**Kick-off: competition robot with arm and ramps**

Our school robotics team needs a radio-controlled competition robot with an arm and ramps. We build one a year. In a match of a little over two minutes it collects inflated rings and hangs them on pegs. In the last seconds it becomes a raised parking place for a partner robot.

- **Rings:** up to 0.5 kg, about 0.75 m across and 200 mm thick. Pick them up from the floor ahead of the robot and hang them on pegs up to 2.3 m high.
- **Driving:** at least 2.5 m/s on carpet, and turns on the spot. Robots of equal mass will ram it.
- **Partner:** up to 68 kg and 711 mm wide, with wheels 400 to 600 mm apart. It drives up under its own power, on a slope of 20 degrees at most. The bonus starts with the partner 100 mm off the floor and doubles at 305 mm. The way up must be ready 5 s after the command.
- **Starting box, without bumpers:** 965 x 711 mm, 1,524 mm high.
- **Mass:** 50 kg at most, without battery and bumpers.
- **Bumpers:** all round, apart from the front corners, between 60 and 220 mm above the floor.
- **Prescribed equipment:** the 12 V 18 Ah battery (181 x 76 x 167 mm, 5.9 kg), robot controller and radio. The battery is changed between matches without tools. The competition's stock motors and drive parts may be used. Compressed air, if any, is stored at 8.3 bar and used at 4.1 bar at most.

It works indoors, and is repaired in the pits with hand tools.

Cost matters moderately: this is a middling budget, with sponsors' help. We have a general prototype workshop for metal, wood and plastics. Local firms can machine, cast, print, mould, form and weld for us, and the usual component catalogues are open to us.

## Design

**What the match asks of the structure**

Three cases size the robot. A partner brings 68 x 9.81 = 667 N, or 334 N on each wheel lane. A ram at our top speed of 3.33 m/s between two 60 kg robots has to absorb 0.5 x 30 x 3.33² = 166 J. Over 80 mm of foam in two bumpers, that is about 2.1 kN on average, and twice that at the end if the foam stiffens evenly. From the side, that peak of 4.2 kN jolts a 60 kg robot with 7 g, which puts about 660 N on the 9.5 kg of mast, head and arm.

**Reaching from the floor to 2.3 m**

A vertical lift would need at least two stages to rise from a 1,524 box to 2.3 m. I choose one arm, pivoted 1,194 high near the rear, which swings from 44 degrees below level to 66 above.

A fixed arm of this length fails at both ends. Its cup gets up to 2.29 m, so the inner edge of a ring that hangs from it, 100 lower, misses the peg. Lowered, the cup stays 314 above the floor, while the ring's top is at 200. A 300 telescope takes the cup up to 2.57 m and down to 105 mm. The cup's neck is short, so that the cup clears the front track's kerb by 4 mm as it slides out at the lowest angle; with 7 mm more it would touch.

The tubes are bought carbon, 32 and 25 across. A 16-bore air cylinder inside them pushes with 201 mm² x 0.41 MPa = 82 N, and its hexagon rod keeps the cup upright. Throttles limit the speed.

A jaw that opens past 200 mm would be heavy: each extra 0.5 kg at the tip costs 7.5 N m at the shoulder. A bellows cup with a 29 mm lip holds 660 mm² x 0.05 MPa = 33 N in a straight pull, against a ring of 5 N.

**Shoulder torque**

Taking the arm's estimated 2 kg at 0.6 m and the ring's centre at up to 1.78 m gives 11.8 + 8.7 = 20.5 N m. A 48 rpm worm gearmotor drives through 12 and 40 teeth. It gives 32 N m rated and 110 stalled, at 86 degrees a second unloaded, and the worm holds the arm without a brake. A 20-bore cylinder pulls the arm's tail through a cord and, with the arm level, takes 129 N x 0.090 m = 11.6 N m of the load.

At stall the chain pulls 34 N m / 18.4 mm = 1.85 kN. The 20 mm pivot shaft of 42CrMo4 then sees about 70 MPa in torsion and, with the sprocket 22.5 mm outside the bearing, 53 in bending, against a yield of 750. Its two bearings stand 95 apart, in housings on the head plates.

**Turning on the spot**

Four gripping wheels would have to scrub sideways. With friction of 0.8 that takes 0.8 x 593 N x 0.345 m / 0.51 m = 321 N a side, but tyres with that friction can push with only 0.8 x 593 / 2 = 237 N. So the rear wheels are omni wheels, and the base turns about its front axle.

Each side has one stock CIM motor and a 12.75 to 1 gearbox, bought whole, with two chains at 1 to 1. At the motor's normal load that gives 2.7 m/s. The axles slide in slots to tension the chains.

**A parking place longer than the robot is wide**

Two tracks cross the frame from hinge to hinge, 508 apart. They offer only 658 mm of level road. A ramp on each side, with 118 mm of level head, would make it 894, which leaves a partner with a 700 wheelbase less than 100 mm to stop in at each end. I put ramps on one side only. On the other, two leaves fold out level on legs, 816 from their hinges.

The ramps have a 118 level head, then fall at 17 degrees. The road is 271.5 above the floor. A 305 road on the same ramps would slope at about 19 degrees; I take the lower bonus and the easier climb.

All road sheet is 2.5 mm 5052, with turned-up edges as kerbs. A ramp with 334 N at the middle of a 1 m span carries 83 N m; its slotted section of 1.24 cm³ sees 67 MPa. The deck beam, a 30 x 30 x 3 angle, carries the tracks' far ends. Four loads of 167 N give it 73 N m and about 110 MPa, against a yield of about 240. The perforated 25 mm rail on the near side would reach about 210 MPa alone, so a prop carries it down to the lower channel.

**Holding and releasing four leaves**

Four equal links end in acetal feet, hung in pairs on two sprung pins. The pins stay shut without air. Each 12-bore cylinder pulls 35 N against a spring of 10 to 20 N. The legs swing out first and lock on sprung plungers. Then the pins draw, and springs in the hinges kick the leaves outward.

**Made once**

One robot pays for no tooling. The frame is 6061 angle and channel, sawn, drilled and bolted, so that a bent rail can be changed in the pits. Decks, tracks and leaves are laser-cut, and bent where needed. Shafts and hubs are turned. Only the mast is welded: an 80 x 50 x 2 box on a sill plate, with two braces against sideways jolts and two stays under the deck. Bumpers are plywood, foam rods and cloth, bolted from inside the frame; the front one also has a bolt outside at each end.

**Leads and hoses**

Most controls, two of the four valves and the air tanks stand on a plywood tray bolted under the inner rails; the other valves sit on the mast's head. Motor and sensor leads rise inside the mast; hoses and valve leads rise in a loom behind it. Hoses to the arm have a loop of slack at the pivot, and a coiled hose follows the telescope. Rubber boots cover the live studs, and a 120 A breaker isolates the 12 V circuits.

**Assembly and pit service**

Inner and end rails come first, then gearboxes, wheels, chains and side rails. The welded mast is bolted in, and the filled tray comes up from below. Top rails, bumpers, decks, shoulder and leaves follow. The battery goes in last, through a hatch with room for a hand at each end, under a buckled strap and on a pull-apart plug.

**Check against the brief**

- Rings: reach met, 105 mm to 2.57 m. Holding missed: the ring's centre lies 275 mm from the cup, so a ring lifted flat asks for 4.9 N x 0.275 m = 1.35 N m, and the lip resists only 33 N x 14.5 mm = 0.48 N m. It needs a wider grip before the first match.
- Speed: 2.7 m/s calculated against 2.5, with about 130 N of push for carpet drag; battery sag isn't in it, so it is to be timed. Turning on the spot: to be tested.
- Ramming: missed. The peak of 4.2 kN at mid-side puts 2.1 kN on each inner pad, 195 from an axle: up to 410 N m on a lower side rail of 0.93 cm³, or 440 MPa (320 with fixed ends) against 240. Each pad needs a strut to the inner rail, then a test.
- Partner's 68 kg: to be tested. The ramp's kink is the place to watch, with one rivet each side of it in each splice.
- Partner's width: met past the mast, with 15 mm to spare, if driven on centre. The kerbs don't hold it there, so the mast needs a rub strip. A partner that stands more than about 500 above the tracks must keep 14 mm towards our front, to clear the head plates. The arm has to be raised by then, and even so it is in the way of a partner taller than about 1.2 m. Wheels 400 to 600 apart and up to 65 wide (37 with those 14 mm) fit the lanes, whose kerbs stand 335 to 681 apart.
- Slope: met, 17 degrees of 20.
- Height of parking: lower bonus met; the 305 mm bonus missed by 33.5. A question for the team: is it worth the 19 degree climb?
- Ready in 5 s: estimated at 3 to 4 s with undamped leaves, to be tested with dampers.
- Starting box: height met, 1,307 of 1,524; length met, 959 of 965 with the arm lowered. Width, 709 of 711 over hinges and leg locks, isn't shown: play in the links can use up the 2 mm. The far leaves must lean in half a degree more, which draws the locks in by 7. An arm 50 longer, with its tail 15 longer, would take 1,002, and 5 mm more on the locks' rims 714.
- Mass: 60.8 less 5.9 for the battery and about 5.3 for bumpers leaves an estimated 49.6 kg before leads and hoses, which will probably take it past 50. Tray, sill and head plates must lose what leads, hoses, dampers, lock switches, rail struts, rub strip, deck angle and the wider grip add, and be worked out again for their loads; then the robot is to be weighed.
- Bumpers: height met, 64 to about 180. Cover met: the rear bumper is 700 + 2 x 75.5 = 851 long, flush with the side ones. One that stopped at the frame would leave a notch of about 80 mm open at each rear corner. Its ends overhang the outer bolts by 100, and are to be tested. Its board runs out to the cloth at both ends, so a ram from the side at a rear corner meets plywood, and only the other robot's 40 mm of foam gives. The board must stop at the frame's width, with foam blocks in place of its ends.
- Prescribed battery, controller and radio: fitted. Battery change without tools: met, by hatch, buckle and plug.
- Pit repair with hand tools: met for the bolted parts; the riveted leaves also need a drill and a riveter.
- Air pressure: met, by a pressure switch that stops the compressor at 8.3 bar and a regulator set to 4.1. Air for a match isn't shown: the tanks give 1.15 x 4.2 = 4.8 litres of free air above 4.1 bar, to be set against the ejector's draw.
- Cost: not costed; the parts list must be priced, and the team asked for its limit.

**Weak spots still open**

Nothing damps the falling leaves, so people must keep clear; the two rubber feet of each leg together take an estimated 2.6 kN. Each pair of leaves needs an oil damper, its rate to be found by test. It may take hold only once the leaves lean outward, or its friction could keep the near pair from opening. The near pair's hinge springs give 2.6 N m against about 2 N m of inward weight, which is thin: they must be stronger. The legs take 0.65 N m to swing out, and the lock plungers, pressed on with an estimated 10 N, drag with another 10 N x 0.2 x 0.071 m = 0.14 N m. Leg cylinders of 12 bore would give only 0.8, so these have 16: 71 N, less an estimated 20 for the spring inside, gives 51 N x 0.03 m = 1.5 N m. A leg that stops short would fold under the partner, so a switch on each lock must keep the pins shut until both legs are locked. At the ramp's ridge, a partner with a 700 wheelbase needs 350 x tan 8.5° = 52 mm of ground clearance, and 27 more if its frame crosses the kerbs. The 2 mm deck under the latches will flex in a jolt, and needs a stiffening angle. A sudden reversal could rear the robot, so the controller ramps each command over 0.8 s.

**Open points**

The model below doesn't have these changes yet.

- Its release waits for: dampers, lock switches, wider grip, weight, foam ends for the rear bumper, rail struts, rub strip, the far leaves' lean, near springs, deck angle, air sum, price, and the team's answers on partners' height and ground clearance and on the 305 mm bonus, which sets the height of tracks and legs.

design.py (build123d, millimetres) builds the pieces and their assembly, and ends with product, the parts list, where each made piece names the folder of its shop programs. Its other words: bodies: what moves as one, the first standing still; joins: how the copies of a body hold; joints: a tree, each at 0 in the pose drawn; stops: copies that meet at the end of a range; loops: pins that close a linkage; couples: gears, screws, belts and cables; followers: pushed along until they touch; rolls: how it runs on the floor; springs: their two ends; cables: drawn only; order: each copy with the way it comes from, and how far; show: about six seconds of the product at work; along: threaded on before the wire is fixed; carries: the load of its use; yearly: how many are made in a year; spec: the ratings, loads, sizes and flows of such a product; drives: what moves each axis; tools: tool points with their payload. Part 1 of 5:

FILE: design.py
"""FRC competition robot: a skid-steer base, a telescoping arm with a suction cup, two ramps and a folding platform."""

import math
from collections import defaultdict

from build123d import *


# ---------------------------------------------------------------- screws and stock
INCH = 25.4
THREAD_PITCH = {3: 0.5, 4: 0.7, 5: 0.8, 6: 1, 8: 1.25}
NO_10, QUARTER_INCH = (4.83, INCH / 32), (INCH / 4, INCH / 20)  # #10-32 UNF and 1/4-20 UNC: diameter and pitch
CLEAR = {3: 3.4, 4: 4.5, 5: 5.5, 6: 6.6, 8: 9}
RIVET_HOLE = {2.5: 2.6, 4: 4.1, 5: 5.1}
CLINCH_HOLE = 5.4  # for an M4 self-clinching nut
SHEET, ROAD, PLATE = 2, 2.5, 3  # each is bent to a radius of its thickness; ROAD is the sheet that is driven on
LEAD_IN, SLIP, SEAT_PRESS = 0.4, 0.03, 0.01
KEY = {8: (2, 1.2, 1.1), 12: (4, 2.5, 1.8), 15: (5, 3, 2.3), 20: (6, 3.5, 2.8)}  # DIN 6885 by shaft: width, depth in the shaft, depth in the hub
KEY[INCH / 2] = (INCH / 8, 1.8, 1.5)  # ANSI B17.1
BEARING = {"6001": (12, 28, 8, 17.1), "6904": (20, 37, 9, 25.4)}  # bore, outside, width, inner ring

# ---------------------------------------------------------------- frame
FRAME_L, FRAME_W, FRAME_TOP = 940, 700, 254
ANGLE, WALL, GAUGE = 25, 3, 15
RAIL_PITCH, PERFORATION = INCH, 8
CORNER_BOLT = 24  # from the frame's corner
POST, POST_FOOT = 30, 51
AXLE_Z, WHEELBASE = 76, 690
AXLE_SLOT = (-1, 9)  # each axle slides outward to take up its chain, by up to a pair of links
CHANNEL, INNER_CHANNEL, FLANGE = 50, 40, 25  # lower rails
LOWER_INSET = 2 * WALL
LOWER_BOLTS = (-12, 12)  # about the axle line
POST_BOLT_Z = 150
INNER_Y, INNER_L, INNER_FOOT = 196, 920, POST_FOOT + WALL
INNER_GAUGE, INNER_END_BOLT = 14, 449
INNER_BOLT_Y = INNER_Y - INNER_GAUGE
BEAM_Y, BEAM_L = 11 * RAIL_PITCH, 928  # carries the tracks' far ends
CORNER_IN, CORNER_TOP, CORNER_COLUMNS = 260, 175, (315, 337)
PANEL_LOW, PANEL_HIGH, PANEL_INSET = 172, 250, 34
SIDE_RIVETS = [k * RAIL_PITCH for k in (-14.5, -4.5, 4.5, 14.5)]
END_RIVETS = [k * RAIL_PITCH for k in (-9.5, -3.5, 3.5, 9.5)]
NAME_W, NAME_LOW, NAME_HIGH, NAME_CLIP = 280, 181, 245, 18
RAIL_BOLT_Z = FRAME_TOP - GAUGE
RAIL_BOLT_X, RAIL_BOLT_Y = FRAME_L / 2 - GAUGE, FRAME_W / 2 - GAUGE

# ---------------------------------------------------------------- bumpers
BUMPER_Z, BUMPER_H, BUMPER_DEPTH, BUMPER_GAP = 121, 114, 75, 0.5
SIDE_BUMPER, FRONT_BUMPER, REAR_BUMPER = FRAME_L - 2 * WALL, 2 * CORNER_IN, FRAME_W + 2 * (BUMPER_DEPTH + BUMPER_GAP)  # the rear one covers the side ones' ends
REAR_GAP = 3.5  # the rear bumper stands off the corner bolts
CLOTH, BOARD, NOODLE, NOODLE_BORE, HEM = 1, 18, 56, 18, 16
BOARD_MID = BUMPER_DEPTH - CLOTH - BOARD / 2
PAD_D, PAD_OFFSET, SIDE_PADS, END_PADS = 18, 14, 150, 230  # each board bears on the frame with four pads, and is bolted through them
PAD_LOW, PAD_HIGH = AXLE_Z + PAD_OFFSET, POST_BOLT_Z - PAD_OFFSET
TEE_FLANGE, TEE_T, TEE_BARREL, TEE_L = 19, 1.2, 7.5, 9  # M6 tee nut
SIDE_END_SCREWS, FRONT_END_SCREWS = (-44, 0, 44), (-44, 44)
END_ANGLE_L, END_ANGLE_BOLT, END_STRIP_W = 108, 8, 20
STRIP_W, STRIP_SHORTER, STRIP_COUNTERSINK = 15, 50, 6
BOARD_PILOT, BOARD_PILOT_DEPTH = 2, 25

# ---------------------------------------------------------------- decks and tracks
DECK_TOP = FRAME_TOP + SHEET
DECK_X, DECK_Y, DECK_SPLIT = 448, 328, -268
TAB_W, TAB_REACH = 20, 8
TRACKS = (-6 * RAIL_PITCH, 14 * RAIL_PITCH)
MIDDLE = sum(TRACKS) / 2  # a partner 740 wide passes the mast on this line; one 851 wide keeps 56 ahead of it
TRACK_W, TRACK_SIDE, TRACK_BOLT = 194, 25, 3 * RAIL_PITCH
DECK_HOLE, DECK_HOLES = 125, [(60, -255), (140, -130), (63, 130), (143, 255), *[(x, y) for x in TRACKS for y in (-200, -20, 160)]]
REAR_HOLE = (-372, -248)
MAIN_BOLTS = [*[(k * RAIL_PITCH, s * RAIL_BOLT_Y) for k in (1, 7) for s in (-1, 1)], *[(RAIL_BOLT_X, s * 6 * RAIL_PITCH) for s in (-1, 1)]]
REAR_BOLTS = [*[(-12 * RAIL_PITCH, s * RAIL_BOLT_Y) for s in (-1, 1)], *[(-RAIL_BOLT_X, s * 6 * RAIL_PITCH) for s in (-1, 1)]]
SPACER_D = 12
PROP_X, PROP_FOOT, PROP_SPIGOT, PROP_THREAD = TRACKS[0] + TRACK_BOLT, AXLE_Z + CHANNEL / 2, (5.3, 6), 14  # under the near top rail

# ---------------------------------------------------------------- ramps
HINGE_Z, NEAR_Y, FAR_Y = 263, -350, 308
HINGE_W, KNUCKLE, HINGE_PIN, LEAF_T, LEAF_L = 100, 6, 6, 3, 42  # KNUCKLE: its radius, and the mounting face's height over the pin
HINGE_HOLES = [(-36, 26), (0, 34), (36, 26)]
KNUCKLES = ((-50, -35), (19, 34.5))
KICK_L, KICK_TANG = 37, 4.5  # the torsion spring between the knuckles
SETBACK, TONGUE_W, CORNER_SETBACK = 12, 110, 26  # where a sheet starts, from the pin
TRACK_Z, TRACK_EAR = HINGE_Z + KNUCKLE, 5
RAMP_W, RAMP_SIDE = 178, 30
SLOT_L, SLOT_W, SLOT_PITCH, SLOT_COLUMN = 63.5, 19, 38.1, 39
FOOT, KINK, KINK_GAP, UPRIGHT, NEAR_LEAN = 118, 17, 4, 916, 1.5
NEAR_FIRST_SLOT, NEAR_ROWS = 37, 23
SPLICE_L, SPLICE_FACE, SPLICE_SIDE, SPLICE_RIVET = 46, 25, 35, (15, 24)
FAR_L, FAR_LEAN, FAR_FIRST_SLOT, FAR_ROWS = 1036, 2.5, 57, 25
FAR_SOLID_ROWS = ((11, 21), (11, 20))  # left uncut for the strap and the leg's hinge
FAR_EAR = 9  # the flanges stand beyond the web's end
STOP_W, STOP_BACK, STOP_HEIGHT, STOP_TEETH, STOP_BOLTS = 154, 26, 42, 13, [(x, FAR_L - 14) for x in (-50, 50)]
STRAP_W, STRAP_T, STRAP_AT, NEAR_STRAP_RIVET, FAR_STRAP_RIVET = 14, 6, 375, 76, 58
STRAP_L = TRACKS[1] - TRACKS[0] + RAMP_W
CLIP_HOLE = 16
LINK_T, LINK_W, LINK_BOSS, LINK_PLAY = 6, 14, 20, 0.3
LINK_BORE, EYE_NECK, FOOT_NECK, TANG_W, TANG_L, TANG_RIVET = 10, 26, 40, 7.8, 25, 14
STATIONS = (-31, 227)
NEAR_LINKS, FAR_LINKS = ([x + s * (LINK_T + 1) / 2 for x in STATIONS] for s in (1, -1))
FAR_FALL, TRIM_TIP, TRIM_T = 90 + FAR_LEAN, 2, 1.5
LEG_AT, LEG_W, LEG_SIDE, LEG_SIDE_START, LEG_AJAR = 816, 168, 25, 48, 2
LEG_RIB, LEG_RIB_START = 15, 22  # the flanges run on beside the hinge, low enough to clear the bracket's ear
LEG_L = HINGE_Z - PLATE
BUFFER_D, BUFFER_H, BUFFER_GIVE, BUFFER_STUD = 25, 30, 12, 12  # two rubber feet a leg take the leaf's fall
SOLE_L, SOLE_RIVETS = 148, [(x, 18) for x in (-63, -21, 21, 63)]  # an angle under the leg's web carries them
BUFFERS = [(x, BUFFER_D / 2) for x in (-32, 32)]  # from the angle's heel
LEG_FIRST_SLOT, LEG_ROWS = 74, (4, 3)
LEG_PIVOT, LEG_ROD_PIN = (30, -31), (240, -12)  # the cylinder's ends, along and across from the leg's hinge: its stroke ends with the leg plumb
LEG_EYE, LEG_BARREL, LEG_BARREL_L, LEG_BORE, LEG_ROD, LEG_STROKE = 18, 17.5, 135, 16, 6, 60
BRACKET_BACK, BRACKET_FRONT, BRACKET_EAR, BRACKET_RIVETS = -20, 46, 48, [(77, -14), (77, 39)]
LOCK_AT, LOCK_GAP, QUADRANT_R, QUADRANT_WINDOW = (70, -12), 6, 78, 40  # a sprung plunger in the leg rides on a quadrant and drops in with the leg plumb
LOCK_THREAD, LOCK_PIN, LOCK_HOLE, LOCK_STROKE = 10, 6, 8, 5

# ---------------------------------------------------------------- latch
LATCH_X, LATCH_Z, LATCH_STROKE = sum(STATIONS) / 2, DECK_TOP + LINK_BOSS, 25  # two alike, back to back; sizes from their middle
FEET_AT, FEET_ROOM = STATIONS[1] - LATCH_X, 2 * LINK_T + 4  # two feet lie between the outer block and the keeper
KEEPER_AT, KEEPER_W, KEEPER_RIVETS = FEET_AT + FEET_ROOM / 2, 64, [(-12, 18), (12, 18)]
PIN_D, PIN_TIP, PIN_NOSE = 10, 4, 5  # the nose finds a foot that lies 3 off
PIN_FROM, PIN_TO = LATCH_STROKE + 2, KEEPER_AT + WALL + PIN_NOSE  # shut, its nose is through the keeper; drawn, 1 inside the outer block
FOOT_STOP = LINK_BOSS + 5  # as a leaf is raised, each foot runs against a screw's head, in line with the pin
BASE_L, BASE_W, BASE_SIDE = 2 * FEET_AT - FEET_ROOM, 108, 16
BLOCK_T, BLOCK_H, BLOCK_BOLTS, BLOCK_EDGE = 12, 28, (-13, 41), 7
BLOCKS = (PIN_FROM + 4, BASE_L / 2 - BLOCK_T)
LATCH_CYLINDER_Y, NOSE_D, LATCH_ARM_T, LATCH_ARM_H = 28, 12, 10, 20
LATCH_ARM_X = BLOCKS[1] - LATCH_ARM_T
LATCH_SPRING_D, LATCH_WIRE, LATCH_SPRING_FREE = 14, 1, 82
LATCH_SPRING_L = LATCH_ARM_X - BLOCKS[0] - BLOCK_T

# ---------------------------------------------------------------- drive
WHEEL_D, RIM_D, TREAD_W, WHEEL_OUT, WHEEL_BOSS = 152, 140, 30, 270, 8
WHEEL_IN = WHEEL_OUT - TREAD_W - WHEEL_BOSS
RIM_RIVETS, RIM_RIVET_CIRCLE = 18, 62
ROLLER_D, ROLLER_L, ROLLER_PIN, ROLLERS, ROLLER_PLATE = 15, 24, 4, 12, 8  # the rear wheels roll sideways on two rows of these, so that the base turns about its front axle
HUB_CIRCLE, HUB_D, PILOT_D = 47.6, 60, 34  # the six-bolt wheel hub of the competition's kit
CHAIN_PITCH, CHAIN_BUSH, CHAIN_PLATE, CHAIN_INSIDE, CHAIN_OUTSIDE = 9.525, 5.08, 8.6, 4.8, 10  # ANSI 35
SPROCKET_T, DRIVE_TEETH, CHAIN_STEP = 4, 22, 14
AXLE_D, AXLE_SHOULDER, AXLE_OUT, AXLE_THREAD = 12, 16, FRAME_W / 2 - LOWER_INSET - WALL, 18
OUTPUT_Z = 148  # 37 links from each axle
GEARBOX_RATIO, CASE, CASE_LOW, CASE_DEPTH, CASE_WALL = 12.75, 127, -43, 38, 8  # the competition's stock gearbox, for one or two CIM motors
MOTOR_PORTS, PINION_D, FACE = [(s * 38.2, 27) for s in (1, -1)], 20.3, 10  # from the output shaft
CASE_BOLTS = [(x, CASE_LOW + CASE / 2 + y) for x in (-56, 56) for y in (-56, 56)]
OUTPUT_D, OUTPUT_L, OUTPUT_COLLAR, OUTPUT_SHOULDER, OUTPUT_KEY, OUTPUT_THREAD = INCH / 2, 40, 19, 1, 32, 14
HANGER_T, HANGER_LOW, HANGER_BOLTS, HANGER_WINDOW = 5, -90, [(x, -74) for x in (-48, 0, 48)], 11
MOTOR_D, MOTOR_L, MOTOR_PILOT, MOTOR_CIRCLE, MOTOR_SHAFT, MOTOR_SHAFT_L, MOTOR_THREAD = 64, 119, 19, 50.8, 8, 35, 10  # CIM face, tapped #10-32
MOTOR_TURN = 30  # brings both its screws clear of the chains
OUTPUT_END = WHEEL_IN - INNER_Y  # the outer sprocket's outer face, from the gearbox's
HUB_NOSE, HUB_NOSE_L = 24, 14

# ---------------------------------------------------------------- mast and shoulder
MAST_X, MAST_DEPTH, MAST_W, MAST_WALL, MAST_TOP = -294, 50, 80, 2, 1000
SILL_T, SILL_BACK, SILL_FRONT, SILL_BOLTS = 5, -345, -245, (-300, -258, -110)
SILL_TIP, SILL_ARM = -100, (125, 150)  # two arms run forward on the inner rails; their inner edges at root and tip
MAST_FOOT = INNER_FOOT + INNER_CHANNEL + SILL_T
MAST_RIVETS = [(x, z) for x in (-13, 13) for z in (815, 895, 975)]
BRACE, BRACE_WALL, BRACE_L, BRACE_LEAN, BRACE_FOOT = 20, 1.5, 540, 15, 160
BRACE_X = MAST_X - MAST_DEPTH / 2 - BRACE / 2
STAY_D, STAY_WALL, STAY_TOP, STAY_FOOT = 20, 2, 235, (-135, 168)  # two stays under the deck hold the mast fore and aft
CLEAT_BOLTS = [(MAST_X + MAST_DEPTH / 2 + GAUGE, y) for y in (-25, 25)]
PIVOT_X, PIVOT_Z, ARM_POSE, ARM_LOW, ARM_HIGH = -396, 1194, 11.2, -44, 66
HEAD_R, HEAD_BACK, HEAD_FRONT, HEAD_LOW = 78, 10, 156, -419  # from the pivot
HEAD_OUT = MAST_W / 2 + PLATE
HEAD_WINDOW, HEAD_SPUR = [(8, -60), (52, -51), (52, -95), (38, -98)], ((76, 134), (87, 139), (76, 146))
SHOULDER_TEETH, JACK_TEETH, JACK_DISTANCE, JACK_ANGLE = 40, 12, 145, -63.5  # 58 links
IDLER_D, IDLER_W, IDLER_RUN, IDLER_BOW, IDLER_SLOT = 24, 12, 84, 12.6, (-5, 11)  # a roller in a slot bows the chain's slack run inward
IDLER_FOOT, IDLER_FOOT_H, IDLER_WAIST, IDLER_JOURNAL = 28, 6, 18, 12
GUARD_CIRCLE, GUARD_ANGLES, GUARD_RUN, GUARD_AT, GUARD_SPACER = 72, (10, 96, 145, 189), (22, 97), 87, 8
SHAFT_D, SHAFT_HEAD, SHAFT_HEAD_L, SPROCKET_AT = 20, 25, 10, 68
HOUSING_FLANGE, HOUSING_D, HOUSING_CIRCLE, HOUSING_T, HOUSING_LIP = 68, 44, 29, 4, 30
SPIGOT_L = 2.5  # housings and gearmotor are centred in the head plates' bored holes
BEARING_OUT = HEAD_OUT + BEARING["6904"][2]
HUB_END = SPROCKET_AT + SPROCKET_T + 10
SHAFT_END, SHAFT_THREAD = HUB_END - 0.5, 14
JACK_D, WORM_BORE, JACK_FAR, JACK_END, JACK_COLLAR = 15, 12, -83, SPROCKET_AT + SPROCKET_T - 0.5, 8
STOP_D, STOP_SLEEVE, STOP_THREAD = 10, 20, 12
LIMIT_RADIUS, LIMIT_D = 50, 8
POT_SPAN, POT_HEIGHT, POT_W, POT_FOOT, POT_BUSH, POT_SHAFT = 76, 32, 24, 20, 10, 6
POT_BOLTS = [(s * (POT_SPAN / 2 + 12), 0) for s in (-1, 1)]
VALVE_SPOTS, VALVE_SPAN = [(44, -345), (142, -320)], 96
HOSE_HOLE, HOSE_HOLE_AT = 24, (40, -235)
ASSIST_X, ASSIST_D, ASSIST_BORE, ASSIST_L, ASSIST_STUD, ASSIST_STROKE = -421, 25, 20, 262, 12, 200
MOUNT_T, MOUNT_L, MOUNT_SCREWS, MOUNT_PILOT = 12, 28, (17, 30), 3.3
MOUNT_LEVELS = (HEAD_LOW, -176)
ASSIST_FOOT = PIVOT_Z + HEAD_LOW + MOUNT_T
SHEAVE_R, SHEAVE_UP, ASSIST_PORT = 8, 23, (-17, -10, 4.5)
ASSIST_SET = 15  # the piston over mid stroke: it rises 75 and sinks 101 over the arm's range

# ---------------------------------------------------------------- arm, along it from the pivot
TAIL, TAIL_W, CHEEK_R, CHEEK_END, CHEEK_TOP = 110, 22, 28, 176, -4
CHEEK_GAP, HUB_PILOT, ARM_HUB_D, CHEEK_CIRCLE = 50, 30, 52, 21
SADDLES, SADDLE_T, SADDLE_SCREW, CAP_H, CLAMP_GAP, CLAMP_SCREW = (85, 165), 20, -19, 20, 0.5, 20.5
SADDLE_H, SADDLE_THREAD, CLAMP_THREAD = 25, 10, 10.5
TUBE_D, TUBE_BORE, TUBE_FROM, TUBE_TO = 32, 28, 100, 1080
PLUG_FROM, RAM_AT, PLUG_SPIGOT, PLUG_BORE = 64, 95, 35, 20  # the rear clamp holds the plug and the front one the tube, so that the cylinder draws out backward
INNER_D, INNER_BORE, INNER_FROM, INNER_TO = 25, 22, 490, 1127
GLUE_PLAY, SLIDE_PLAY, PLUG_L, PLUG_FLANGE = 0.1, 0.3, 25, 6
REACH, RAM_D, RAM_BORE, RAM_L, RAM_STUD, RAM_ROD, RAM_HEXAGON, RAM_NUT = 300, 19, 16, 360, 16, 6, 7, 3
TIP_D, TIP_L, TIP_PORT = 24, 21, 7
TIP_SEAT, TIP_SEAT_D = 10.5, 11  # a spot face for the elbow's gasket
NECK_TUBE, NECK_WALL, NECK_IN, NECK_CORNER, NECK_LEG, NECK_R, NECK_BEND = 10, 2.5, 10, 1169, 30, 20, 38
NECK_START = INNER_TO + TIP_L - NECK_IN
FITTING_L, CUP_D, CUP_L = 16, 32, 33
VENTURI_D, VENTURI_FROM, VENTURI_L, HOSE_TIES = 12, 935, 90, (275, 640)

# ---------------------------------------------------------------- tray
TRAY_T, TRAY_L, TRAY_TOP = 12, 874, INNER_FOOT
TRAY_BOLTS = [(x, s * INNER_BOLT_Y) for x in (-400, -130, 130, 400) for s in (-1, 1)]
TRAY_PILOT, TRAY_PILOT_DEPTH, UNIT_FOOT = 2.4, 10, 4
KEY_SLOTS, KEY_SLOT = [(x * 349, y * 158) for x in (-1, 1) for y in (-1, 1)], (50, 22)  # a hexagon key reaches the axles' inner screws from below
BATTERY, BATTERY_AT, BOX_H, BATTERY_BOLT, BATTERY_STRAP_W = (76, 181, 167), (-392, 28), 60, 108, 25  # 12 V 18 Ah
HATCH, BUCKLE_L, BUCKLE_TAIL = (88, 300, 6), 60, 10  # the battery lifts out through the hatch, a hand at each end: width, length, corner
BREAKER_AT, BREAKER_SPAN, BEACON_AT, BEACON_STEM = (-350, 232), 62, (-364, -150), 20
PLUG, PLUG_LAP, PLUG_POLE, PLUG_HOLES, PLUG_AT = (36.6, 48.3, 15.9), 15.6, 8, [(s * 9.55, 26) for s in (-1, 1)], (-412, 276)  # Anderson SB50
STUD_D, STUD_H, MAIN_LEAD, BOOT_D = 10, 12, 7, 16
MAIN_HOLE, LOOM_HOLE, MANIFOLD_AT, MANIFOLD_SPAN = (-326, 175), (-300, -75), (-288, -196), 112  # gauge and vent stand in the open, on the rear deck
COMPRESSOR_AT, COMPRESSOR_FEET, BOBBIN_D, BOBBIN_H = (394, 0), [(x, y) for x in (-22, 22) for y in (-88, 88)], 20, 15
BOARD_AT, BOARD_SIZE, BOARD_T, BOARD_POST = (-165, 68), (70, 50), 1.6, 5
BOARD_HOLES = [(x, y) for x in (-30, 30) for y in (-20, 20)]
TANK_D, TANK_L, TANKS, TANK_CLIPS, TANK_LIFT = 56, 250, (250, 320), (-70, 70), 38
# Bought units on the tray: the span of their two screws, and where they stand (x, y, turn).
TRAY_UNITS = {
    "Robot controller": (178, [(-165, -70, 0)]),
    "Backup battery": (108, [(-165, 112, 90)]),
    "Breaker panel": (160, [(-65, 0, 0)]),
    "Speed controller": (80, [(103, -122, 0), (25, 105, 0), (25, 10, 0)]),
    "Relay": (66, [(165, 80, 0), (100, 42, 0), (165, 0, 0), (100, -36, 0)]),
    "Valve": (VALVE_SPAN, [(160, -105, 0), (192, -105, 0)]),
    "Regulator": (56, [(95, 140, 90)]),  # its gauge looks up through a hole of the deck
}
MANIFOLD_PORTS, MANIFOLD_H, PORT_THREAD = (-37, -16, 11, 39), 25, 9.73  # G1/8


# ================================================================ places
X, Y, Z = Vector(1, 0, 0), Vector(0, 1, 0), Vector(0, 0, 1)
FLIP = Rot(0, 180, 0)
HALVES = (Rot(0, 0, 0), Rot(0, 0, 180))


def at(origin, z=Z, x=X):
    return Location(Plane(origin, x_dir=x, z_dir=z))


def point(frame, x=0, y=0, z=0):
    return (frame * Pos(x, y, z)).position


def way(frame, x=0, y=0, z=1):
    return point(frame, x, y, z) - frame.position


def polar(radius, angle, centre=(0, 0)):
    return (centre[0] + radius * math.cos(math.radians(angle)), centre[1] + radius * math.sin(math.radians(angle)))


def ring(radius, count, start=0, centre=(0, 0)):
    return [polar(radius, start + k * 360 / count, centre) for k in range(count)]


def pitch_radius(teeth):
    return CHAIN_PITCH / 2 / math.sin(math.pi / teeth)


def rail_holes(length):
    """Every whole pitch that keeps clear of the corner bolts."""
    last = int((length / 2 - CORNER_BOLT - 12) // RAIL_PITCH)
    return [k * RAIL_PITCH for k in range(-last, last + 1)]


def slot_rows(first, rows, solid=((), ())):
    """Two staggered columns of slots; rows and solid are given for each."""
    return [(s * SLOT_COLUMN, first + (k + column / 2) * SLOT_PITCH) for column, s in enumerate((-1, 1)) for k in range(rows[column]) if k not in solid[column]]


def strip_screws(length):
    return [k * (length - 2 * STRIP_SHORTER) / 2 for k in (-1, 0, 1)]


def unit_screws(span, x, y, turn):
    return ring(span / 2, 2, 90 + turn, (x, y))


def arm_spot(angle, along, across):
    return polar(across, angle + 90, polar(along, angle))


def chain_runs(wheels, swell=0):
    """The straight runs (start, end, heading), anticlockwise round wheels (centre, pitch radius); an idler's radius is negative."""
    for (a, ra), (b, rb) in zip(wheels, wheels[1:] + wheels[:1]):
        heading = math.degrees(math.atan2(b[1] - a[1], b[0] - a[0]) + math.asin((ra - rb) / math.dist(a, b)))
        yield polar(ra + swell, heading - 90, a), polar(rb + swell, heading - 90, b), heading


def chain_wraps(wheels):
    """For each wheel, the angle at which the chain meets it and the angle that it turns through."""
    headings = [heading for _, _, heading in chain_runs(wheels)]
    return [(come - 90, (go - come) % math.copysign(360, r)) for (_, r), come, go in zip(wheels, headings[-1:] + headings, headings)]


def chain_pins(wheels, phase=0):
    """The first pin lies phase degrees past the back of the first wheel."""
    stretches, wraps = [], chain_wraps(wheels)
    tooth = lambda r: 2 * math.degrees(math.asin(CHAIN_PITCH / 2 / r))
    for (centre, r), (start, turn), (a, b, heading) in zip(wheels, wraps, chain_runs(wheels)):
        stretches.append((turn / tooth(r), lambda s, centre=centre, r=r, start=start: polar(r, start + s * tooth(r), centre)))
        stretches.append((math.dist(a, b) / CHAIN_PITCH, lambda s, a=a, heading=heading: polar(s * CHAIN_PITCH, heading, a)))
    length, first = sum(pitches for pitches, _ in stretches), (180 + phase - wraps[0][0]) % 360 / tooth(wheels[0][1])
    for k in range(round(length)):
        s = (first + k * length / round(length)) % length
        for pitches, spot in stretches:
            if 0 <= s < pitches:
                yield spot(s)
            s -= pitches


# Gearbox: the output shaft is the origin.
MOTOR_SCREWS = [p for port, s in zip(MOTOR_PORTS, (1, -1)) for p in ring(MOTOR_CIRCLE / 2, 2, 90 + s * MOTOR_TURN, port)]

# Head: the pivot is the origin, x runs forward, y up, z to the near side.
HEAD = at((PIVOT_X, 0, PIVOT_Z), -Y)
ARM = HEAD * Rot(0, 0, ARM_POSE)
ALONG = ARM * Rot(0, 90, 0)
CUP = ALONG * Pos(0, 0, NECK_CORNER) * Rot(NECK_BEND, 0, 0) * Pos(0, 0, NECK_LEG - NECK_IN)
JACK = polar(JACK_DISTANCE, JACK_ANGLE)
CHAIN_LEAN = math.degrees(math.acos((pitch_radius(SHOULDER_TEETH) - pitch_radius(JACK_TEETH)) / JACK_DISTANCE))
TIGHT_SIDE, SLACK_SIDE = JACK_ANGLE - CHAIN_LEAN, JACK_ANGLE + CHAIN_LEAN
IDLER = arm_spot(SLACK_SIDE, pitch_radius(SHOULDER_TEETH) + (IDLER_D + CHAIN_PLATE) / 2 - IDLER_BOW, -IDLER_RUN)
SHOULDER_WHEELS = [((0, 0), pitch_radius(SHOULDER_TEETH)), (JACK, pitch_radius(JACK_TEETH)), (IDLER, -(IDLER_D + CHAIN_PLATE) / 2)]
GUARD_BOLTS = [*[polar(GUARD_CIRCLE, a) for a in GUARD_ANGLES], *[arm_spot(TIGHT_SIDE, GUARD_CIRCLE, run) for run in GUARD_RUN]]
HOUSING_BOLTS, JACK_BOLTS = (ring(HOUSING_CIRCLE, 3, 90, centre) for centre in ((0, 0), JACK))
WORM_THREADS, WORM_BOLTS = (ring(HOUSING_CIRCLE, 3, 30, centre) for centre in ((0, 0), JACK))
ARM_STOPS = [arm_spot(ARM_LOW, 205, -(TUBE_D + STOP_SLEEVE) / 2 - 1), arm_spot(ARM_HIGH, -70, -(TAIL_W + STOP_SLEEVE) / 2 - 0.5)]
LIMITS = [arm_spot(a, -LIMIT_RADIUS, s * TAIL_W / 2) for a, s in ((ARM_LOW, 1), (ARM_HIGH, -1))]  # at the tail's leading edge
HEAD_RIVETS = [(MAST_X - PIVOT_X + x, z - PIVOT_Z) for x, z in MAST_RIVETS]
VALVE_BOLTS = [unit_screws(VALVE_SPAN, x, y, 0) for x, y in VALVE_SPOTS]
MOUNT_HOLES = [(x, level + MOUNT_T / 2) for level in MOUNT_LEVELS for x in MOUNT_SCREWS]
CHEEK_SCREWS = [*ring(CHEEK_CIRCLE, 4, 45), *[(x, SADDLE_SCREW) for x in SADDLES], (-TAIL, 0)]
LATCH_BOLTS = [(s * (x + BLOCK_T / 2), s * y) for s in (-1, 1) for x in BLOCKS for y in BLOCK_BOLTS]
KEEPER_HOLES = [(LATCH_X + s * (KEEPER_AT + y), x) for s in (-1, 1) for x, y in KEEPER_RIVETS]
TRAY_SCREWS = [*[p for span, spots in TRAY_UNITS.values() for spot in spots for p in unit_screws(span, *spot)], *[(x, y) for x in TANKS for y in TANK_CLIPS]]
BOARD_POSTS = [(BOARD_AT[0] + x, BOARD_AT[1] + y) for x, y in BOARD_HOLES]
BATTERY_BOLTS = unit_screws(2 * BATTERY_BOLT, *BATTERY_AT, 0)
BREAKER_BOLTS = unit_screws(BREAKER_SPAN, *BREAKER_AT, 90)
MANIFOLD_BOLTS = unit_screws(MANIFOLD_SPAN, *MANIFOLD_AT, 0)
MANIFOLD_BARBS = [(0, y) for y in (-25, 25)]
PLUG_BOLTS = [(PLUG_AT[0] - x, PLUG_AT[1] - y) for x, y in PLUG_HOLES]
BOBBINS = [(COMPRESSOR_AT[0] + x, COMPRESSOR_AT[1] + y) for x, y in COMPRESSOR_FEET]

# Leaves: y runs from the hinge to the tip, z out of the face that is driven on.
NEAR_HINGE = Pos(0, NEAR_Y, HINGE_Z) * Rot(0, 0, 180) * Rot(90 + KINK + NEAR_LEAN, 0, 0)
FOOT_PLANE = Plane(Rot(KINK, 0, 0))
NEAR_UPRIGHT = NEAR_HINGE * Pos(0, FOOT, KNUCKLE) * Rot(-KINK, 0, 0)
NEAR_TOE = point(NEAR_UPRIGHT, 0, UPRIGHT + TRIM_TIP - 1, 1 - TRIM_T) - NEAR_HINGE.position  # the centre of the edge trim's rounded corner
NEAR_FALL = round(math.degrees(math.acos((1 - HINGE_Z) / NEAR_TOE.length) + math.atan2(NEAR_TOE.Y, NEAR_TOE.Z)), 2)  # until that lies on the floor
FAR_HINGE = Pos(0, FAR_Y, HINGE_Z) * Rot(90 + FAR_LEAN, 0, 0)
LEG_HINGE = FAR_HINGE * Pos(0, LEG_AT, -PLATE)
LEG_LEAF = LEG_HINGE * Rot(0, 0, 180) * Rot(-LEG_AJAR, 0, 0)
SPLICE_SEAT = SPLICE_L / 2 * math.tan(math.radians(KINK / 2))
SPLICE_HOLES = [(s * SPLICE_RIVET[0], SPLICE_RIVET[1]) for s in (-1, 1)]
SPLICE = Rot(KINK / 2, 0, 0) * Pos(0, 0, -SPLICE_SEAT - SHEET)
LATCH = Vector(0, 0, LATCH_Z)
NEAR_STRAP = NEAR_UPRIGHT * Pos(0, STRAP_AT, 0)
NEAR_PIVOT = point(NEAR_STRAP, z=CLIP_HOLE)
LINK_L = (NEAR_PIVOT - LATCH).length
LINK_SLANT = (NEAR_PIVOT - LATCH).get_angle(Z)
LATCH_SEEN = point(FAR_HINGE.inverse(), *LATCH)
FAR_STRAP_AT = LATCH_SEEN.Y + math.sqrt(LINK_L**2 - (LATCH_SEEN.Z - KNUCKLE - CLIP_HOLE) ** 2)  # so that all four links are alike
FAR_STRAP = FAR_HINGE * Pos(0, FAR_STRAP_AT, KNUCKLE)
FAR_PIVOT = point(FAR_STRAP, z=CLIP_HOLE)
LEG_SPAN = (point(LEG_HINGE, 0, *LEG_PIVOT) - point(LEG_LEAF, 0, *LEG_ROD_PIN)).length
CLIP_RIVET = LINK_T / 2 + LINK_PLAY + CLIP_HOLE
TRACK_BOLTS = [(s * TRACK_BOLT, y) for s in (-1, 1) for y in (-RAIL_BOLT_Y, BEAM_Y)]


# ================================================================ features
def discs(spots, d):
    with BuildSketch() as sketch:
        with Locations(*spots):
            Circle(d / 2)
    return sketch.sketch


def slots(spots):
    with BuildSketch() as sketch:
        with Locations(*spots):
            SlotOverall(SLOT_L, SLOT_W)
    return sketch.sketch


def patch(x0, x1, y0, y1, radius=0):
    with BuildSketch() as sketch:
        with Locations(((x0 + x1) / 2, (y0 + y1) / 2)):
            Rectangle(abs(x1 - x0), abs(y1 - y0))
        if radius:
            fillet(sketch.vertices(), radius)
    return sketch.sketch


def hexagon(flats):
    with BuildSketch() as sketch:
        RegularPolygon(flats / 2, 6, major_radius=False)
    return sketch.sketch


def key_outline(length, width):
    with BuildSketch() as sketch:
        SlotOverall(length, width, rotation=90)
    return sketch.sketch


def long_hole(width, start, end):
    with BuildSketch() as sketch:
        SlotCenterPoint((Vector(start) + Vector(end)) / 2, end, width)
    return sketch.sketch


def outline(*corners):
    turn = sum(a[0] * b[1] - b[0] * a[1] for a, b in zip(corners, corners[1:] + corners[:1]))
    with BuildSketch() as sketch:
        Polygon(*(corners if turn > 0 else corners[::-1]), align=None)
    return sketch.sketch


def window(corners, radius):
    with BuildSketch() as sketch:
        add(outline(*corners))
        fillet(sketch.vertices(), radius)
    return sketch.sketch


def pear(r0, r1, distance):
    """Two circles, the second on the x axis, and the tangents between them."""
    lean = math.degrees(math.acos((r0 - r1) / distance))
    a, b, c, d = polar(r0, lean), polar(r0, -lean), polar(r1, -lean, (distance, 0)), polar(r1, lean, (distance, 0))
    with BuildSketch() as sketch:
        with BuildLine():
            ThreePointArc(a, (-r0, 0), b)
            Line(b, c)
            ThreePointArc(c, (distance + r1, 0), d)
            Line(d, a)
        make_face()
    return sketch.sketch


def bent_strip(t, *corners):
    """A sheet's section: thickness t to the left of the line through the corners, each of which is bent to radius t."""
    ways = [(Vector(b) - Vector(a)).normalized() for a, b in zip(corners, corners[1:])]
    left = [Z.cross(w) for w in ways]
    shifts = [left[0], *[(a + b) / (1 + a.dot(b)) for a, b in zip(left, left[1:])], left[-1]]
    near, far = [Vector(p) for p in corners], [Vector(p) + s * t for p, s in zip(corners, shifts)]
    with BuildSketch() as sketch:
        add(outline(*[(p.X, p.Y) for p in near + far[::-1]]))
        for k, (a, b) in enumerate(zip(ways, ways[1:]), 1):
            inside, outside = (far[k], near[k]) if a.cross(b).Z > 0 else (near[k], far[k])
            fillet(sketch.vertices().sort_by_distance(inside)[0], t)
            fillet(sketch.vertices().sort_by_distance(outside)[0], 2 * t)
    return sketch.sketch


def trough(width, height, t=SHEET):
    return bent_strip(t, (-width / 2, height), (-width / 2, 0), (width / 2, 0), (width / 2, height))


def angle_section(leg):
    return outline((0, 0), (leg, 0), (leg, WALL), (WALL, WALL), (WALL, leg), (0, leg))


def channel_section(web):
    return patch(-web / 2, web / 2, 0, FLANGE) - patch(WALL - web / 2, web / 2 - WALL, WALL, FLANGE)


def lathe_section(*steps):
    """Half a turned piece's section from (diameter, z) corners."""
    return Plane.XZ * outline(*[(d / 2, z) for d, z in steps])


def grow(sketch, start, end, plane=Plane.XY):
    extrude(plane.offset(start) * sketch, end - start, dir=plane.z_dir)


def cut(sketch, start, end, plane=Plane.XY):
    extrude(plane.offset(start) * sketch, end - start, dir=plane.z_dir, mode=Mode.SUBTRACT)


def boss(d, start, end, spots=((0, 0),), plane=Plane.XY):
    grow(discs(spots, d), start, end, plane)


def drill(d, start, end, spots=((0, 0),), plane=Plane.XY):
    cut(discs(spots, d), start, end, plane)


def tap(d, start, end, spots=((0, 0),), plane=Plane.XY):
    """A blind thread, with the tap drill three pitches deeper."""
    drill(d, start, end, spots, plane)
    drill(d - THREAD_PITCH[d], end, end + math.copysign(3 * THREAD_PITCH[d], end - start), spots, plane)


def lead_in(part, *rims, size=LEAD_IN):
    """Chamfers the round edges about z that are named by (diameter, z)."""
    circles = [e for e in part.edges().filter_by(GeomType.CIRCLE) if math.hypot(e.arc_center.X, e.arc_center.Y) < 0.01]
    chamfer([e for e in circles for d, z in rims if abs(2 * e.radius - d) < 0.01 and abs(e.arc_center.Z - z) < 0.01], size)


def keyway(d, start, end):
    width, _, depth = KEY[d]
    cut(patch(0, d / 2 + depth, -width / 2, width / 2), start, end)


def keyseat(d, middle, length):
    width, depth, _ = KEY[d]
    cut(Pos(0, middle) * key_outline(length, width), d / 2 - depth, d, Plane.YZ)


def sprocket_teeth(teeth):
    seat, pitch = CHAIN_BUSH / 2 + 0.08, pitch_radius(teeth)
    rise = 2.5 - pitch * (1 - math.cos(math.pi / teeth))
    flank = [(pitch - seat / 2, seat * math.sqrt(3) / 2), (pitch + rise, (seat * 2 + rise) / math.sqrt(3))]
    with BuildSketch() as sketch:
        with BuildLine():
            for k in range(teeth):
                here, there = (lambda x, y, a=a: arm_spot(a * 360 / teeth, x, y) for a in (k, k + 1))
                (x0, y0), (x1, y1) = flank
                ThreePointArc(here(x0, -y0), here(pitch - seat, 0), here(x0, y0))
                Polyline(here(x0, y0), here(x1, y1), there(x1, -y1), there(x0, -y0))
        make_face()
    return sketch.sketch


SIDEWAYS = Plane.XZ  # sketch x and y are the piece's x and z; it faces -y


# ================================================================ frame
def mitred_angle(length):
    grow(angle_section(ANGLE), -length / 2, length / 2, Plane.YZ)
    for s in (-1, 1):
        cut(outline((s * length / 2, 0), (s * length / 2, ANGLE), (s * (length / 2 - ANGLE), ANGLE)), 0, ANGLE)


def make_top_rail(length, rivets):
    """Perforated angle, mitred: the flat leg lies along y, the hanging one along z."""
    with BuildPart() as rail:
        mitred_angle(length)
        drill(CLEAR[5], 0, WALL, [(x, GAUGE) for x in rail_holes(length)])
        drill(PERFORATION, 0, -WALL, [(x, GAUGE) for x in rail_holes(length)], SIDEWAYS)
        drill(CLEAR[5], 0, -WALL, [(s * (length / 2 - CORNER_BOLT), GAUGE) for s in (-1, 1)], SIDEWAYS)
        drill(RIVET_HOLE[4], 0, -WALL, [(x, GAUGE) for x in rivets], SIDEWAYS)
    return rail.part


def make_top_side_rail():
    return make_top_rail(FRAME_L, SIDE_RIVETS)


def make_top_end_rail():
    return make_top_rail(FRAME_W, END_RIVETS)


BEAM_HOLES = [-RAIL_BOLT_X, *[x + s * TRACK_BOLT for x in TRACKS for s in (-1, 1)], RAIL_BOLT_X]


def make_deck_beam():
    with BuildPart() as beam:
        grow(angle_section(POST), -BEAM_L / 2, BEAM_L / 2, Plane.YZ)
        drill(CLEAR[5], 0, WALL, [(x, GAUGE) for x in BEAM_HOLES])
    return beam.part


POST_L = FRAME_TOP - WALL - POST_FOOT
POST_HOLES = [(CORNER_BOLT - WALL, z - POST_FOOT) for z in (*[AXLE_Z + dz for dz in LOWER_BOLTS], AXLE_Z, POST_BOLT_Z, RAIL_BOLT_Z)]
POST_PAD = [(CORNER_BOLT - WALL, PAD_HIGH - POST_FOOT)]


def make_corner_post():
    with BuildPart() as post:
        grow(angle_section(POST), 0, POST_L)
        for d, holes in ((CLEAR[5], POST_HOLES), (CLEAR[6], POST_PAD)):
            drill(d, 0, -WALL, holes, SIDEWAYS)
            drill(d, 0, WALL, holes, Plane.YZ)
    return post.part


def mitred_channel(length):
    grow(channel_section(CHANNEL), -length / 2, length / 2, Plane.YZ)
    for s in (-1, 1):
        cut(outline((s * length / 2, 0), (s * length / 2, FLANGE), (s * (length / 2 - FLANGE), FLANGE)), -CHANNEL, CHANNEL, SIDEWAYS)


LOWER_SIDE_L, LOWER_END_L = FRAME_L - 2 * LOWER_INSET, FRAME_W - 2 * LOWER_INSET
AXLES = [(s * WHEELBASE / 2, 0) for s in (1, -1)]
SIDE_CORNER_HOLES = [(s * (FRAME_L / 2 - CORNER_BOLT), y) for s in (-1, 1) for y in LOWER_BOLTS]
END_CORNER_HOLES = [(s * (FRAME_W / 2 - CORNER_BOLT), 0) for s in (-1, 1)]
END_FLANGE_HOLES = [(s * INNER_BOLT_Y, LOWER_SIDE_L / 2 - INNER_END_BOLT) for s in (-1, 1)]


def axle_slots(y):
    return [long_hole(CLEAR[8], *[(x + math.copysign(1, x) * shift, y) for shift in AXLE_SLOT]) for x, _ in AXLES]


def make_lower_side_rail():
    with BuildPart() as rail:
        mitred_channel(LOWER_SIDE_L)
        drill(CLEAR[5], 0, WALL, SIDE_CORNER_HOLES)
        drill(CLEAR[6], 0, WALL, [(s * SIDE_PADS, PAD_OFFSET) for s in (-1, 1)])
        for slot in axle_slots(0):
            cut(slot, 0, WALL)
        drill(CLEAR[5], -CHANNEL / 2, 0, [(-PROP_X, LOWER_END_L / 2 - RAIL_BOLT_Y)], SIDEWAYS)
    return rail.part


PROP_L = FRAME_TOP - WALL - PROP_FOOT


def make_rail_prop():
    """Takes a partner's weight from the perforated rail down to the channel."""
    spigot, depth = PROP_SPIGOT
    with BuildPart() as prop:
        boss(SPACER_D, 0, PROP_L)
        boss(spigot, -depth, 0)
        lead_in(prop, (spigot, -depth), (SPACER_D, PROP_L))
        tap(5, PROP_L, PROP_L - PROP_THREAD)
    return prop.part


def make_lower_end_rail():
    with BuildPart() as rail:
        mitred_channel(LOWER_END_L)
        drill(CLEAR[5], 0, WALL, END_CORNER_HOLES)
        drill(CLEAR[6], 0, WALL, [(s * END_PADS, PAD_OFFSET) for s in (-1, 1)])
        drill(CLEAR[5], CHANNEL / 2, CHANNEL / 2 - WALL, END_FLANGE_HOLES, SIDEWAYS)
    return rail.part


INNER_MID = INNER_FOOT + INNER_CHANNEL / 2
INNER_WEB_HOLES = [(x, OUTPUT_Z + y - INNER_MID) for x, y in HANGER_BOLTS]
INNER_LOW_HOLES = [(x, INNER_GAUGE) for x in (-INNER_END_BOLT, *sorted({x for x, _ in TRAY_BOLTS}), INNER_END_BOLT)]
INNER_TOP_HOLES = [(s * x, INNER_GAUGE) for x in SILL_BOLTS for s in (-1, 1)]


def make_inner_rail():
    with BuildPart() as rail:
        grow(channel_section(INNER_CHANNEL), -INNER_L / 2, INNER_L / 2, Plane.YZ)
        for slot in axle_slots(AXLE_Z - INNER_MID):
            cut(slot, 0, WALL)
        drill(CLEAR[5], 0, WALL, INNER_WEB_HOLES)
        drill(CLEAR[5], INNER_CHANNEL / 2, 0, INNER_LOW_HOLES, SIDEWAYS)
        drill(CLEAR[5], -INNER_CHANNEL / 2, 0, INNER_TOP_HOLES, SIDEWAYS)
    return rail.part


CORNER_POST_BOLTS = [(FRAME_W / 2 - CORNER_BOLT, z) for z in (AXLE_Z, POST_BOLT_Z)]
CORNER_ANGLE_BOLT = (CORNER_IN + GAUGE, BUMPER_Z - END_ANGLE_BOLT)


def make_corner_plate():
    """Ties post and end rail; x runs across the robot, y up."""
    with BuildPart() as plate:
        grow(patch(CORNER_IN, FRAME_W / 2, POST_FOOT, CORNER_TOP, 2), 0, PLATE)
        drill(CLEAR[5], 0, PLATE, [*CORNER_POST_BOLTS, CORNER_ANGLE_BOLT])
        drill(CLEAR[6], 0, PLATE, [(FRAME_W / 2 - CORNER_BOLT, PAD_HIGH)])
        drill(CLEAR[5], 0, PLATE, [(x, POST_FOOT + 12 + k * RAIL_PITCH / 2) for x in CORNER_COLUMNS for k in range(9)])
    return plate.part


def make_panel(length, rivets):
    with BuildPart() as panel:
        grow(patch(PANEL_INSET - length / 2, length / 2 - PANEL_INSET, PANEL_LOW, PANEL_HIGH, 2), 0, SHEET)
        drill(RIVET_HOLE[4], 0, SHEET, [(x, RAIL_BOLT_Z) for x in rivets])
    return panel.part


def make_side_panel():
    return make_panel(FRAME_L, SIDE_RIVETS)


def make_end_panel():
    return make_panel(FRAME_W, END_RIVETS)


def make_name_plate():
    with BuildPart() as plate:
        grow(patch(-NAME_W / 2, NAME_W / 2, NAME_LOW, NAME_HIGH), 0, SHEET)
        chamfer(plate.edges().filter_by(Axis.Z).group_by(Axis.Y)[-1], NAME_CLIP)
        drill(RIVET_HOLE[4], 0, SHEET, [(x, RAIL_BOLT_Z) for x in SIDE_RIVETS[1:3]])
    return plate.part


def bolt_tabs(bolts):
    for x, y in bolts:
        dx, dy = (TAB_W / 2, TAB_REACH) if abs(y) > DECK_Y else (TAB_REACH, TAB_W / 2)
        grow(patch(x - dx, x + dx, y - dy, y + dy, 3), 0, SHEET)
    drill(CLEAR[5], 0, SHEET, bolts)


def make_main_deck():
    with BuildPart() as deck:
        grow(patch(DECK_SPLIT + 0.5, DECK_X, -DECK_Y, DECK_Y, 3), 0, SHEET)
        bolt_tabs(MAIN_BOLTS)
        drill(DECK_HOLE, 0, SHEET, DECK_HOLES)
        drill(SPACER_D + 2, 0, SHEET, [(x, BEAM_Y) for x in BEAM_HOLES[1:-1]])
        drill(CLEAR[5], 0, SHEET, CLEAT_BOLTS)
        drill(CLEAR[4], 0, SHEET, [(LATCH_X + x, y) for x, y in LATCH_BOLTS])
        drill(RIVET_HOLE[4], 0, SHEET, KEEPER_HOLES)
    return deck.part


def hatch(margin=0):
    width, length, corner = HATCH
    return patch(-width / 2 - margin, width / 2 + margin, -length / 2 - margin, length / 2 + margin, corner + margin)


def make_hatch_trim():
    with BuildPart() as trim:
        grow(hatch(1), -SHEET - 2.5, 2.5)
        cut(hatch(2) - hatch(), -SHEET, 0)
        cut(hatch(-2), -SHEET - 2.5, 2.5)
    return trim.part


def make_rear_deck():
    brace_y = BRACE_FOOT - (FRAME_TOP - MAST_FOOT) * math.tan(math.radians(BRACE_LEAN))
    with BuildPart() as deck:
        grow(patch(-DECK_X, DECK_SPLIT - 0.5, -DECK_Y, DECK_Y, 3), 0, SHEET)
        bolt_tabs(REAR_BOLTS)
        drill(DECK_HOLE, 0, SHEET, [REAR_HOLE])
        cut(Pos(*BATTERY_AT) * hatch(), 0, SHEET)
        drill(HOSE_HOLE, 0, SHEET, [MAIN_HOLE, LOOM_HOLE])
        cut(patch(MAST_X - MAST_DEPTH / 2 - 2, 0, -MAST_W / 2 - 2, MAST_W / 2 + 2, 2), 0, SHEET)
        for s in (-1, 1):
            cut(patch(BRACE_X - BRACE / 2 - 2, 0, s * brace_y - 14, s * brace_y + 14, 2), 0, SHEET)
        drill(BEACON_STEM + 0.5, 0, SHEET, [BEACON_AT])
        drill(CLEAR[5], 0, SHEET, BREAKER_BOLTS + MANIFOLD_BOLTS)
        drill(CLEAR[3], 0, SHEET, PLUG_BOLTS)
        drill(12, 0, SHEET, [(MANIFOLD_AT[0] + x, MANIFOLD_AT[1] + y) for x, y in MANIFOLD_BARBS])
    return deck.part


def make_spacer(d, bore, length):
    with BuildPart() as spacer:
        boss(d, 0, length)
        drill(bore, 0, length)
        lead_in(spacer, (d, 0), (d, length), size=0.3)
    return spacer.part


def make_near_track_spacer():
    return make_spacer(SPACER_D, CLEAR[5], TRACK_Z - FRAME_TOP)


def make_far_track_spacer():
    return make_spacer(SPACER_D, CLEAR[5], TRACK_Z - FRAME_TOP + WALL)


def make_track():
    near, far = NEAR_Y + TRACK_EAR, FAR_Y - TRACK_EAR
    with BuildPart() as track:
        grow(trough(TRACK_W, TRACK_SIDE, ROAD), -near, -far, SIDEWAYS)
        fillet([e for e in track.edges().filter_by(Axis.X) if e.center().Z > TRACK_SIDE - 0.1], 8)
        for pin, s in ((NEAR_Y, 1), (FAR_Y, -1)):
            cut(patch(-TONGUE_W / 2 - 2, TONGUE_W / 2 + 2, pin, pin + s * SETBACK, 2), 0, ROAD)
            drill(RIVET_HOLE[4], 0, ROAD, [(x, pin + s * y) for x, y in HINGE_HOLES])
        cut(slots(slot_rows(NEAR_Y + 62, (15, 14))), 0, ROAD)
        drill(CLEAR[5], 0, ROAD, TRACK_BOLTS)
    return track.part

# ================================================================ bumpers: x along, y up, z from the cloth's front to the frame
def make_bumper_cover(length, end_screws=()):
    half, wrap = BUMPER_H / 2, length / 2 - 2 * CLOTH
    with BuildSketch() as pad:
        add(patch(-half, half, 0, BUMPER_DEPTH))
        fillet(pad.vertices().group_by(Axis.Y)[0], NOODLE / 2 + CLOTH)
        fillet(pad.vertices().group_by(Axis.Y)[-1], 2 * CLOTH)
    with BuildPart() as cover:
        grow(pad.sketch, -wrap, wrap, Plane.YZ)
        cut(offset(pad.sketch, -CLOTH, mode=Mode.PRIVATE), -wrap, wrap, Plane.YZ)
        cut(patch(-wrap, wrap, HEM - half, half - HEM), BUMPER_DEPTH - CLOTH, BUMPER_DEPTH)
        grow(trough(length, 5 * CLOTH, CLOTH), -NOODLE / 2, NOODLE / 2, SIDEWAYS)  # the two end flaps
        for s in (-1, 1):
            grow(pad.sketch & patch(-half, half, 3 * CLOTH, BUMPER_DEPTH - 2 * CLOTH), s * length / 2, s * (length / 2 - CLOTH), Plane.YZ)
        for y in end_screws:
            drill(CLEAR[3], -length, length, [(y, BOARD_MID)], Plane.YZ)
        drill(CLEAR[3], -half, 0, [(x, BOARD_MID) for x in strip_screws(length)], SIDEWAYS)
    return cover.part


# Where a bumper is bolted: how far from its middle, how high, and how far its board stands from the frame there.
ON_POST, ON_RAIL, ON_REAR_RAIL = BUMPER_GAP + CLOTH + WALL, BUMPER_GAP + CLOTH + LOWER_INSET, REAR_GAP + CLOTH + LOWER_INSET
PADS = {
    "Side": [(FRAME_L / 2 - CORNER_BOLT, PAD_HIGH, ON_POST), (SIDE_PADS, PAD_LOW, ON_RAIL)],
    "Front": [(END_PADS, PAD_HIGH, ON_RAIL), (END_PADS, PAD_LOW, ON_RAIL)],
    "Rear": [(FRAME_W / 2 - CORNER_BOLT, PAD_HIGH, REAR_GAP + CLOTH), (END_PADS, PAD_LOW, ON_REAR_RAIL)],
}


def pad_spots(*pads):
    return [(s * x, z - BUMPER_Z) for x, z, _ in pads for s in (-1, 1)]


def make_bumper_board(length, pads, end_screws=()):
    end, half = length / 2 - CLOTH, BUMPER_H / 2 - CLOTH
    with BuildPart() as board:
        grow(patch(-end, end, -half, half), -BOARD / 2, BOARD / 2)
        drill(BOARD_PILOT, -half, BOARD_PILOT_DEPTH - half, [(x, 0) for x in strip_screws(length)], SIDEWAYS)
        drill(TEE_BARREL, -BOARD / 2, BOARD / 2, pad_spots(*pads))
        for y in end_screws:
            for s in (-1, 1):
                drill(BOARD_PILOT, s * end, s * (end - BOARD_PILOT_DEPTH), [(y, 0)], Plane.YZ)
    return board.part


def make_noodle(length):
    end = length / 2 - CLOTH
    with BuildPart() as noodle:
        boss(NOODLE, -end, end, plane=Plane.YZ)
        drill(NOODLE_BORE, -end, end, plane=Plane.YZ)
        cut(patch(-end, end, -NOODLE, NOODLE), BOARD_MID - BOARD / 2 - CLOTH - NOODLE / 2, NOODLE)  # taped flat on the board
    return noodle.part


def make_cap_strip(length):
    end = (length - STRIP_SHORTER) / 2
    with BuildPart() as strip:
        grow(patch(-end, end, -STRIP_W / 2, STRIP_W / 2), -SHEET, 0)
        with Locations(*[(x, 0) for x in strip_screws(length)]):
            CounterSinkHole(CLEAR[3] / 2, STRIP_COUNTERSINK / 2, counter_sink_angle=90)
    return strip.part


def make_side_cover():
    return make_bumper_cover(SIDE_BUMPER, SIDE_END_SCREWS)


def make_front_cover():
    return make_bumper_cover(FRONT_BUMPER, FRONT_END_SCREWS)


def make_rear_cover():
    return make_bumper_cover(REAR_BUMPER)


def make_side_board():
    return make_bumper_board(SIDE_BUMPER, PADS["Side"], SIDE_END_SCREWS)


def make_front_board():
    return make_bumper_board(FRONT_BUMPER, PADS["Front"], FRONT_END_SCREWS)


def make_rear_board():
    return make_bumper_board(REAR_BUMPER, PADS["Rear"])


def make_side_strip():
    return make_cap_strip(SIDE_BUMPER)


def make_front_strip():
    return make_cap_strip(FRONT_BUMPER)


def make_rear_strip():
    return make_cap_strip(REAR_BUMPER)


def make_bumper_spacer():
    return make_spacer(PAD_D, CLEAR[6], ON_POST)


def make_rail_pad():
    return make_spacer(PAD_D, CLEAR[6], ON_RAIL)


def make_rear_rail_pad():
    return make_spacer(PAD_D, CLEAR[6], ON_REAR_RAIL)


def make_end_strip():
    """Holds the cloth down on a side bumper's end."""
    with BuildPart() as strip:
        grow(patch(-END_ANGLE_L / 2, END_ANGLE_L / 2, -END_STRIP_W / 2, END_STRIP_W / 2), 0, WALL)
        drill(CLEAR[3], 0, WALL, [(x, 0) for x in SIDE_END_SCREWS])
    return strip.part


END_ANGLE_SCREWS = [(x, BUMPER_GAP + BUMPER_DEPTH - BOARD_MID) for x in FRONT_END_SCREWS]


def make_end_angle():
    with BuildPart() as angle:
        grow(angle_section(ANGLE), -END_ANGLE_L / 2, END_ANGLE_L / 2, Plane.YZ)
        drill(CLEAR[5], 0, WALL, [(s * END_ANGLE_BOLT, GAUGE) for s in (-1, 1)])
        drill(CLEAR[3], 0, -WALL, END_ANGLE_SCREWS, SIDEWAYS)
    return angle.part


# ================================================================ ramps
FOOT_HOLES = [(x, y - FOOT) for x, y in HINGE_HOLES]


def make_near_ramp():
    """The kink is the origin; the foot bends away under the upright part."""
    web = RAMP_W / 2 - 2 * ROAD - 1
    foot = Plane(FOOT_PLANE.location * SIDEWAYS.location)
    with BuildPart() as ramp:
        grow(trough(RAMP_W, RAMP_SIDE, ROAD), -KINK_GAP, -UPRIGHT, SIDEWAYS)
        grow(bent_strip(ROAD, polar(KINK_GAP, 180 + KINK), (0, 0), (KINK_GAP, 0)), -web, web, Plane.YZ)
        grow(trough(RAMP_W, RAMP_SIDE, ROAD), KINK_GAP, FOOT - CORNER_SETBACK, foot)
        grow(patch(-TONGUE_W / 2, TONGUE_W / 2, SETBACK - FOOT, CORNER_SETBACK - FOOT), 0, ROAD, FOOT_PLANE)
        cut(slots([(-x, y) for x, y in slot_rows(NEAR_FIRST_SLOT, (NEAR_ROWS, NEAR_ROWS - 1))]), 0, ROAD)
        drill(RIVET_HOLE[4], 0, ROAD, FOOT_HOLES, FOOT_PLANE)
        drill(RIVET_HOLE[4], 0, ROAD, [(s * NEAR_STRAP_RIVET, STRAP_AT) for s in (-1, 1)])
        drill(RIVET_HOLE[5], -RAMP_W, RAMP_W, SPLICE_HOLES, Plane(SPLICE * Plane.YZ.location))
    return ramp.part


def make_splice():
    """Bridges the gap in a side flange at the kink."""
    with BuildPart() as splice:
        grow(bent_strip(SHEET, (-SPLICE_FACE, 0), (SHEET, 0), (SHEET, SPLICE_SIDE)), -SPLICE_L / 2, SPLICE_L / 2, SIDEWAYS)
        drill(RIVET_HOLE[5], 0, SHEET, SPLICE_HOLES, Plane.YZ)
    return splice.part
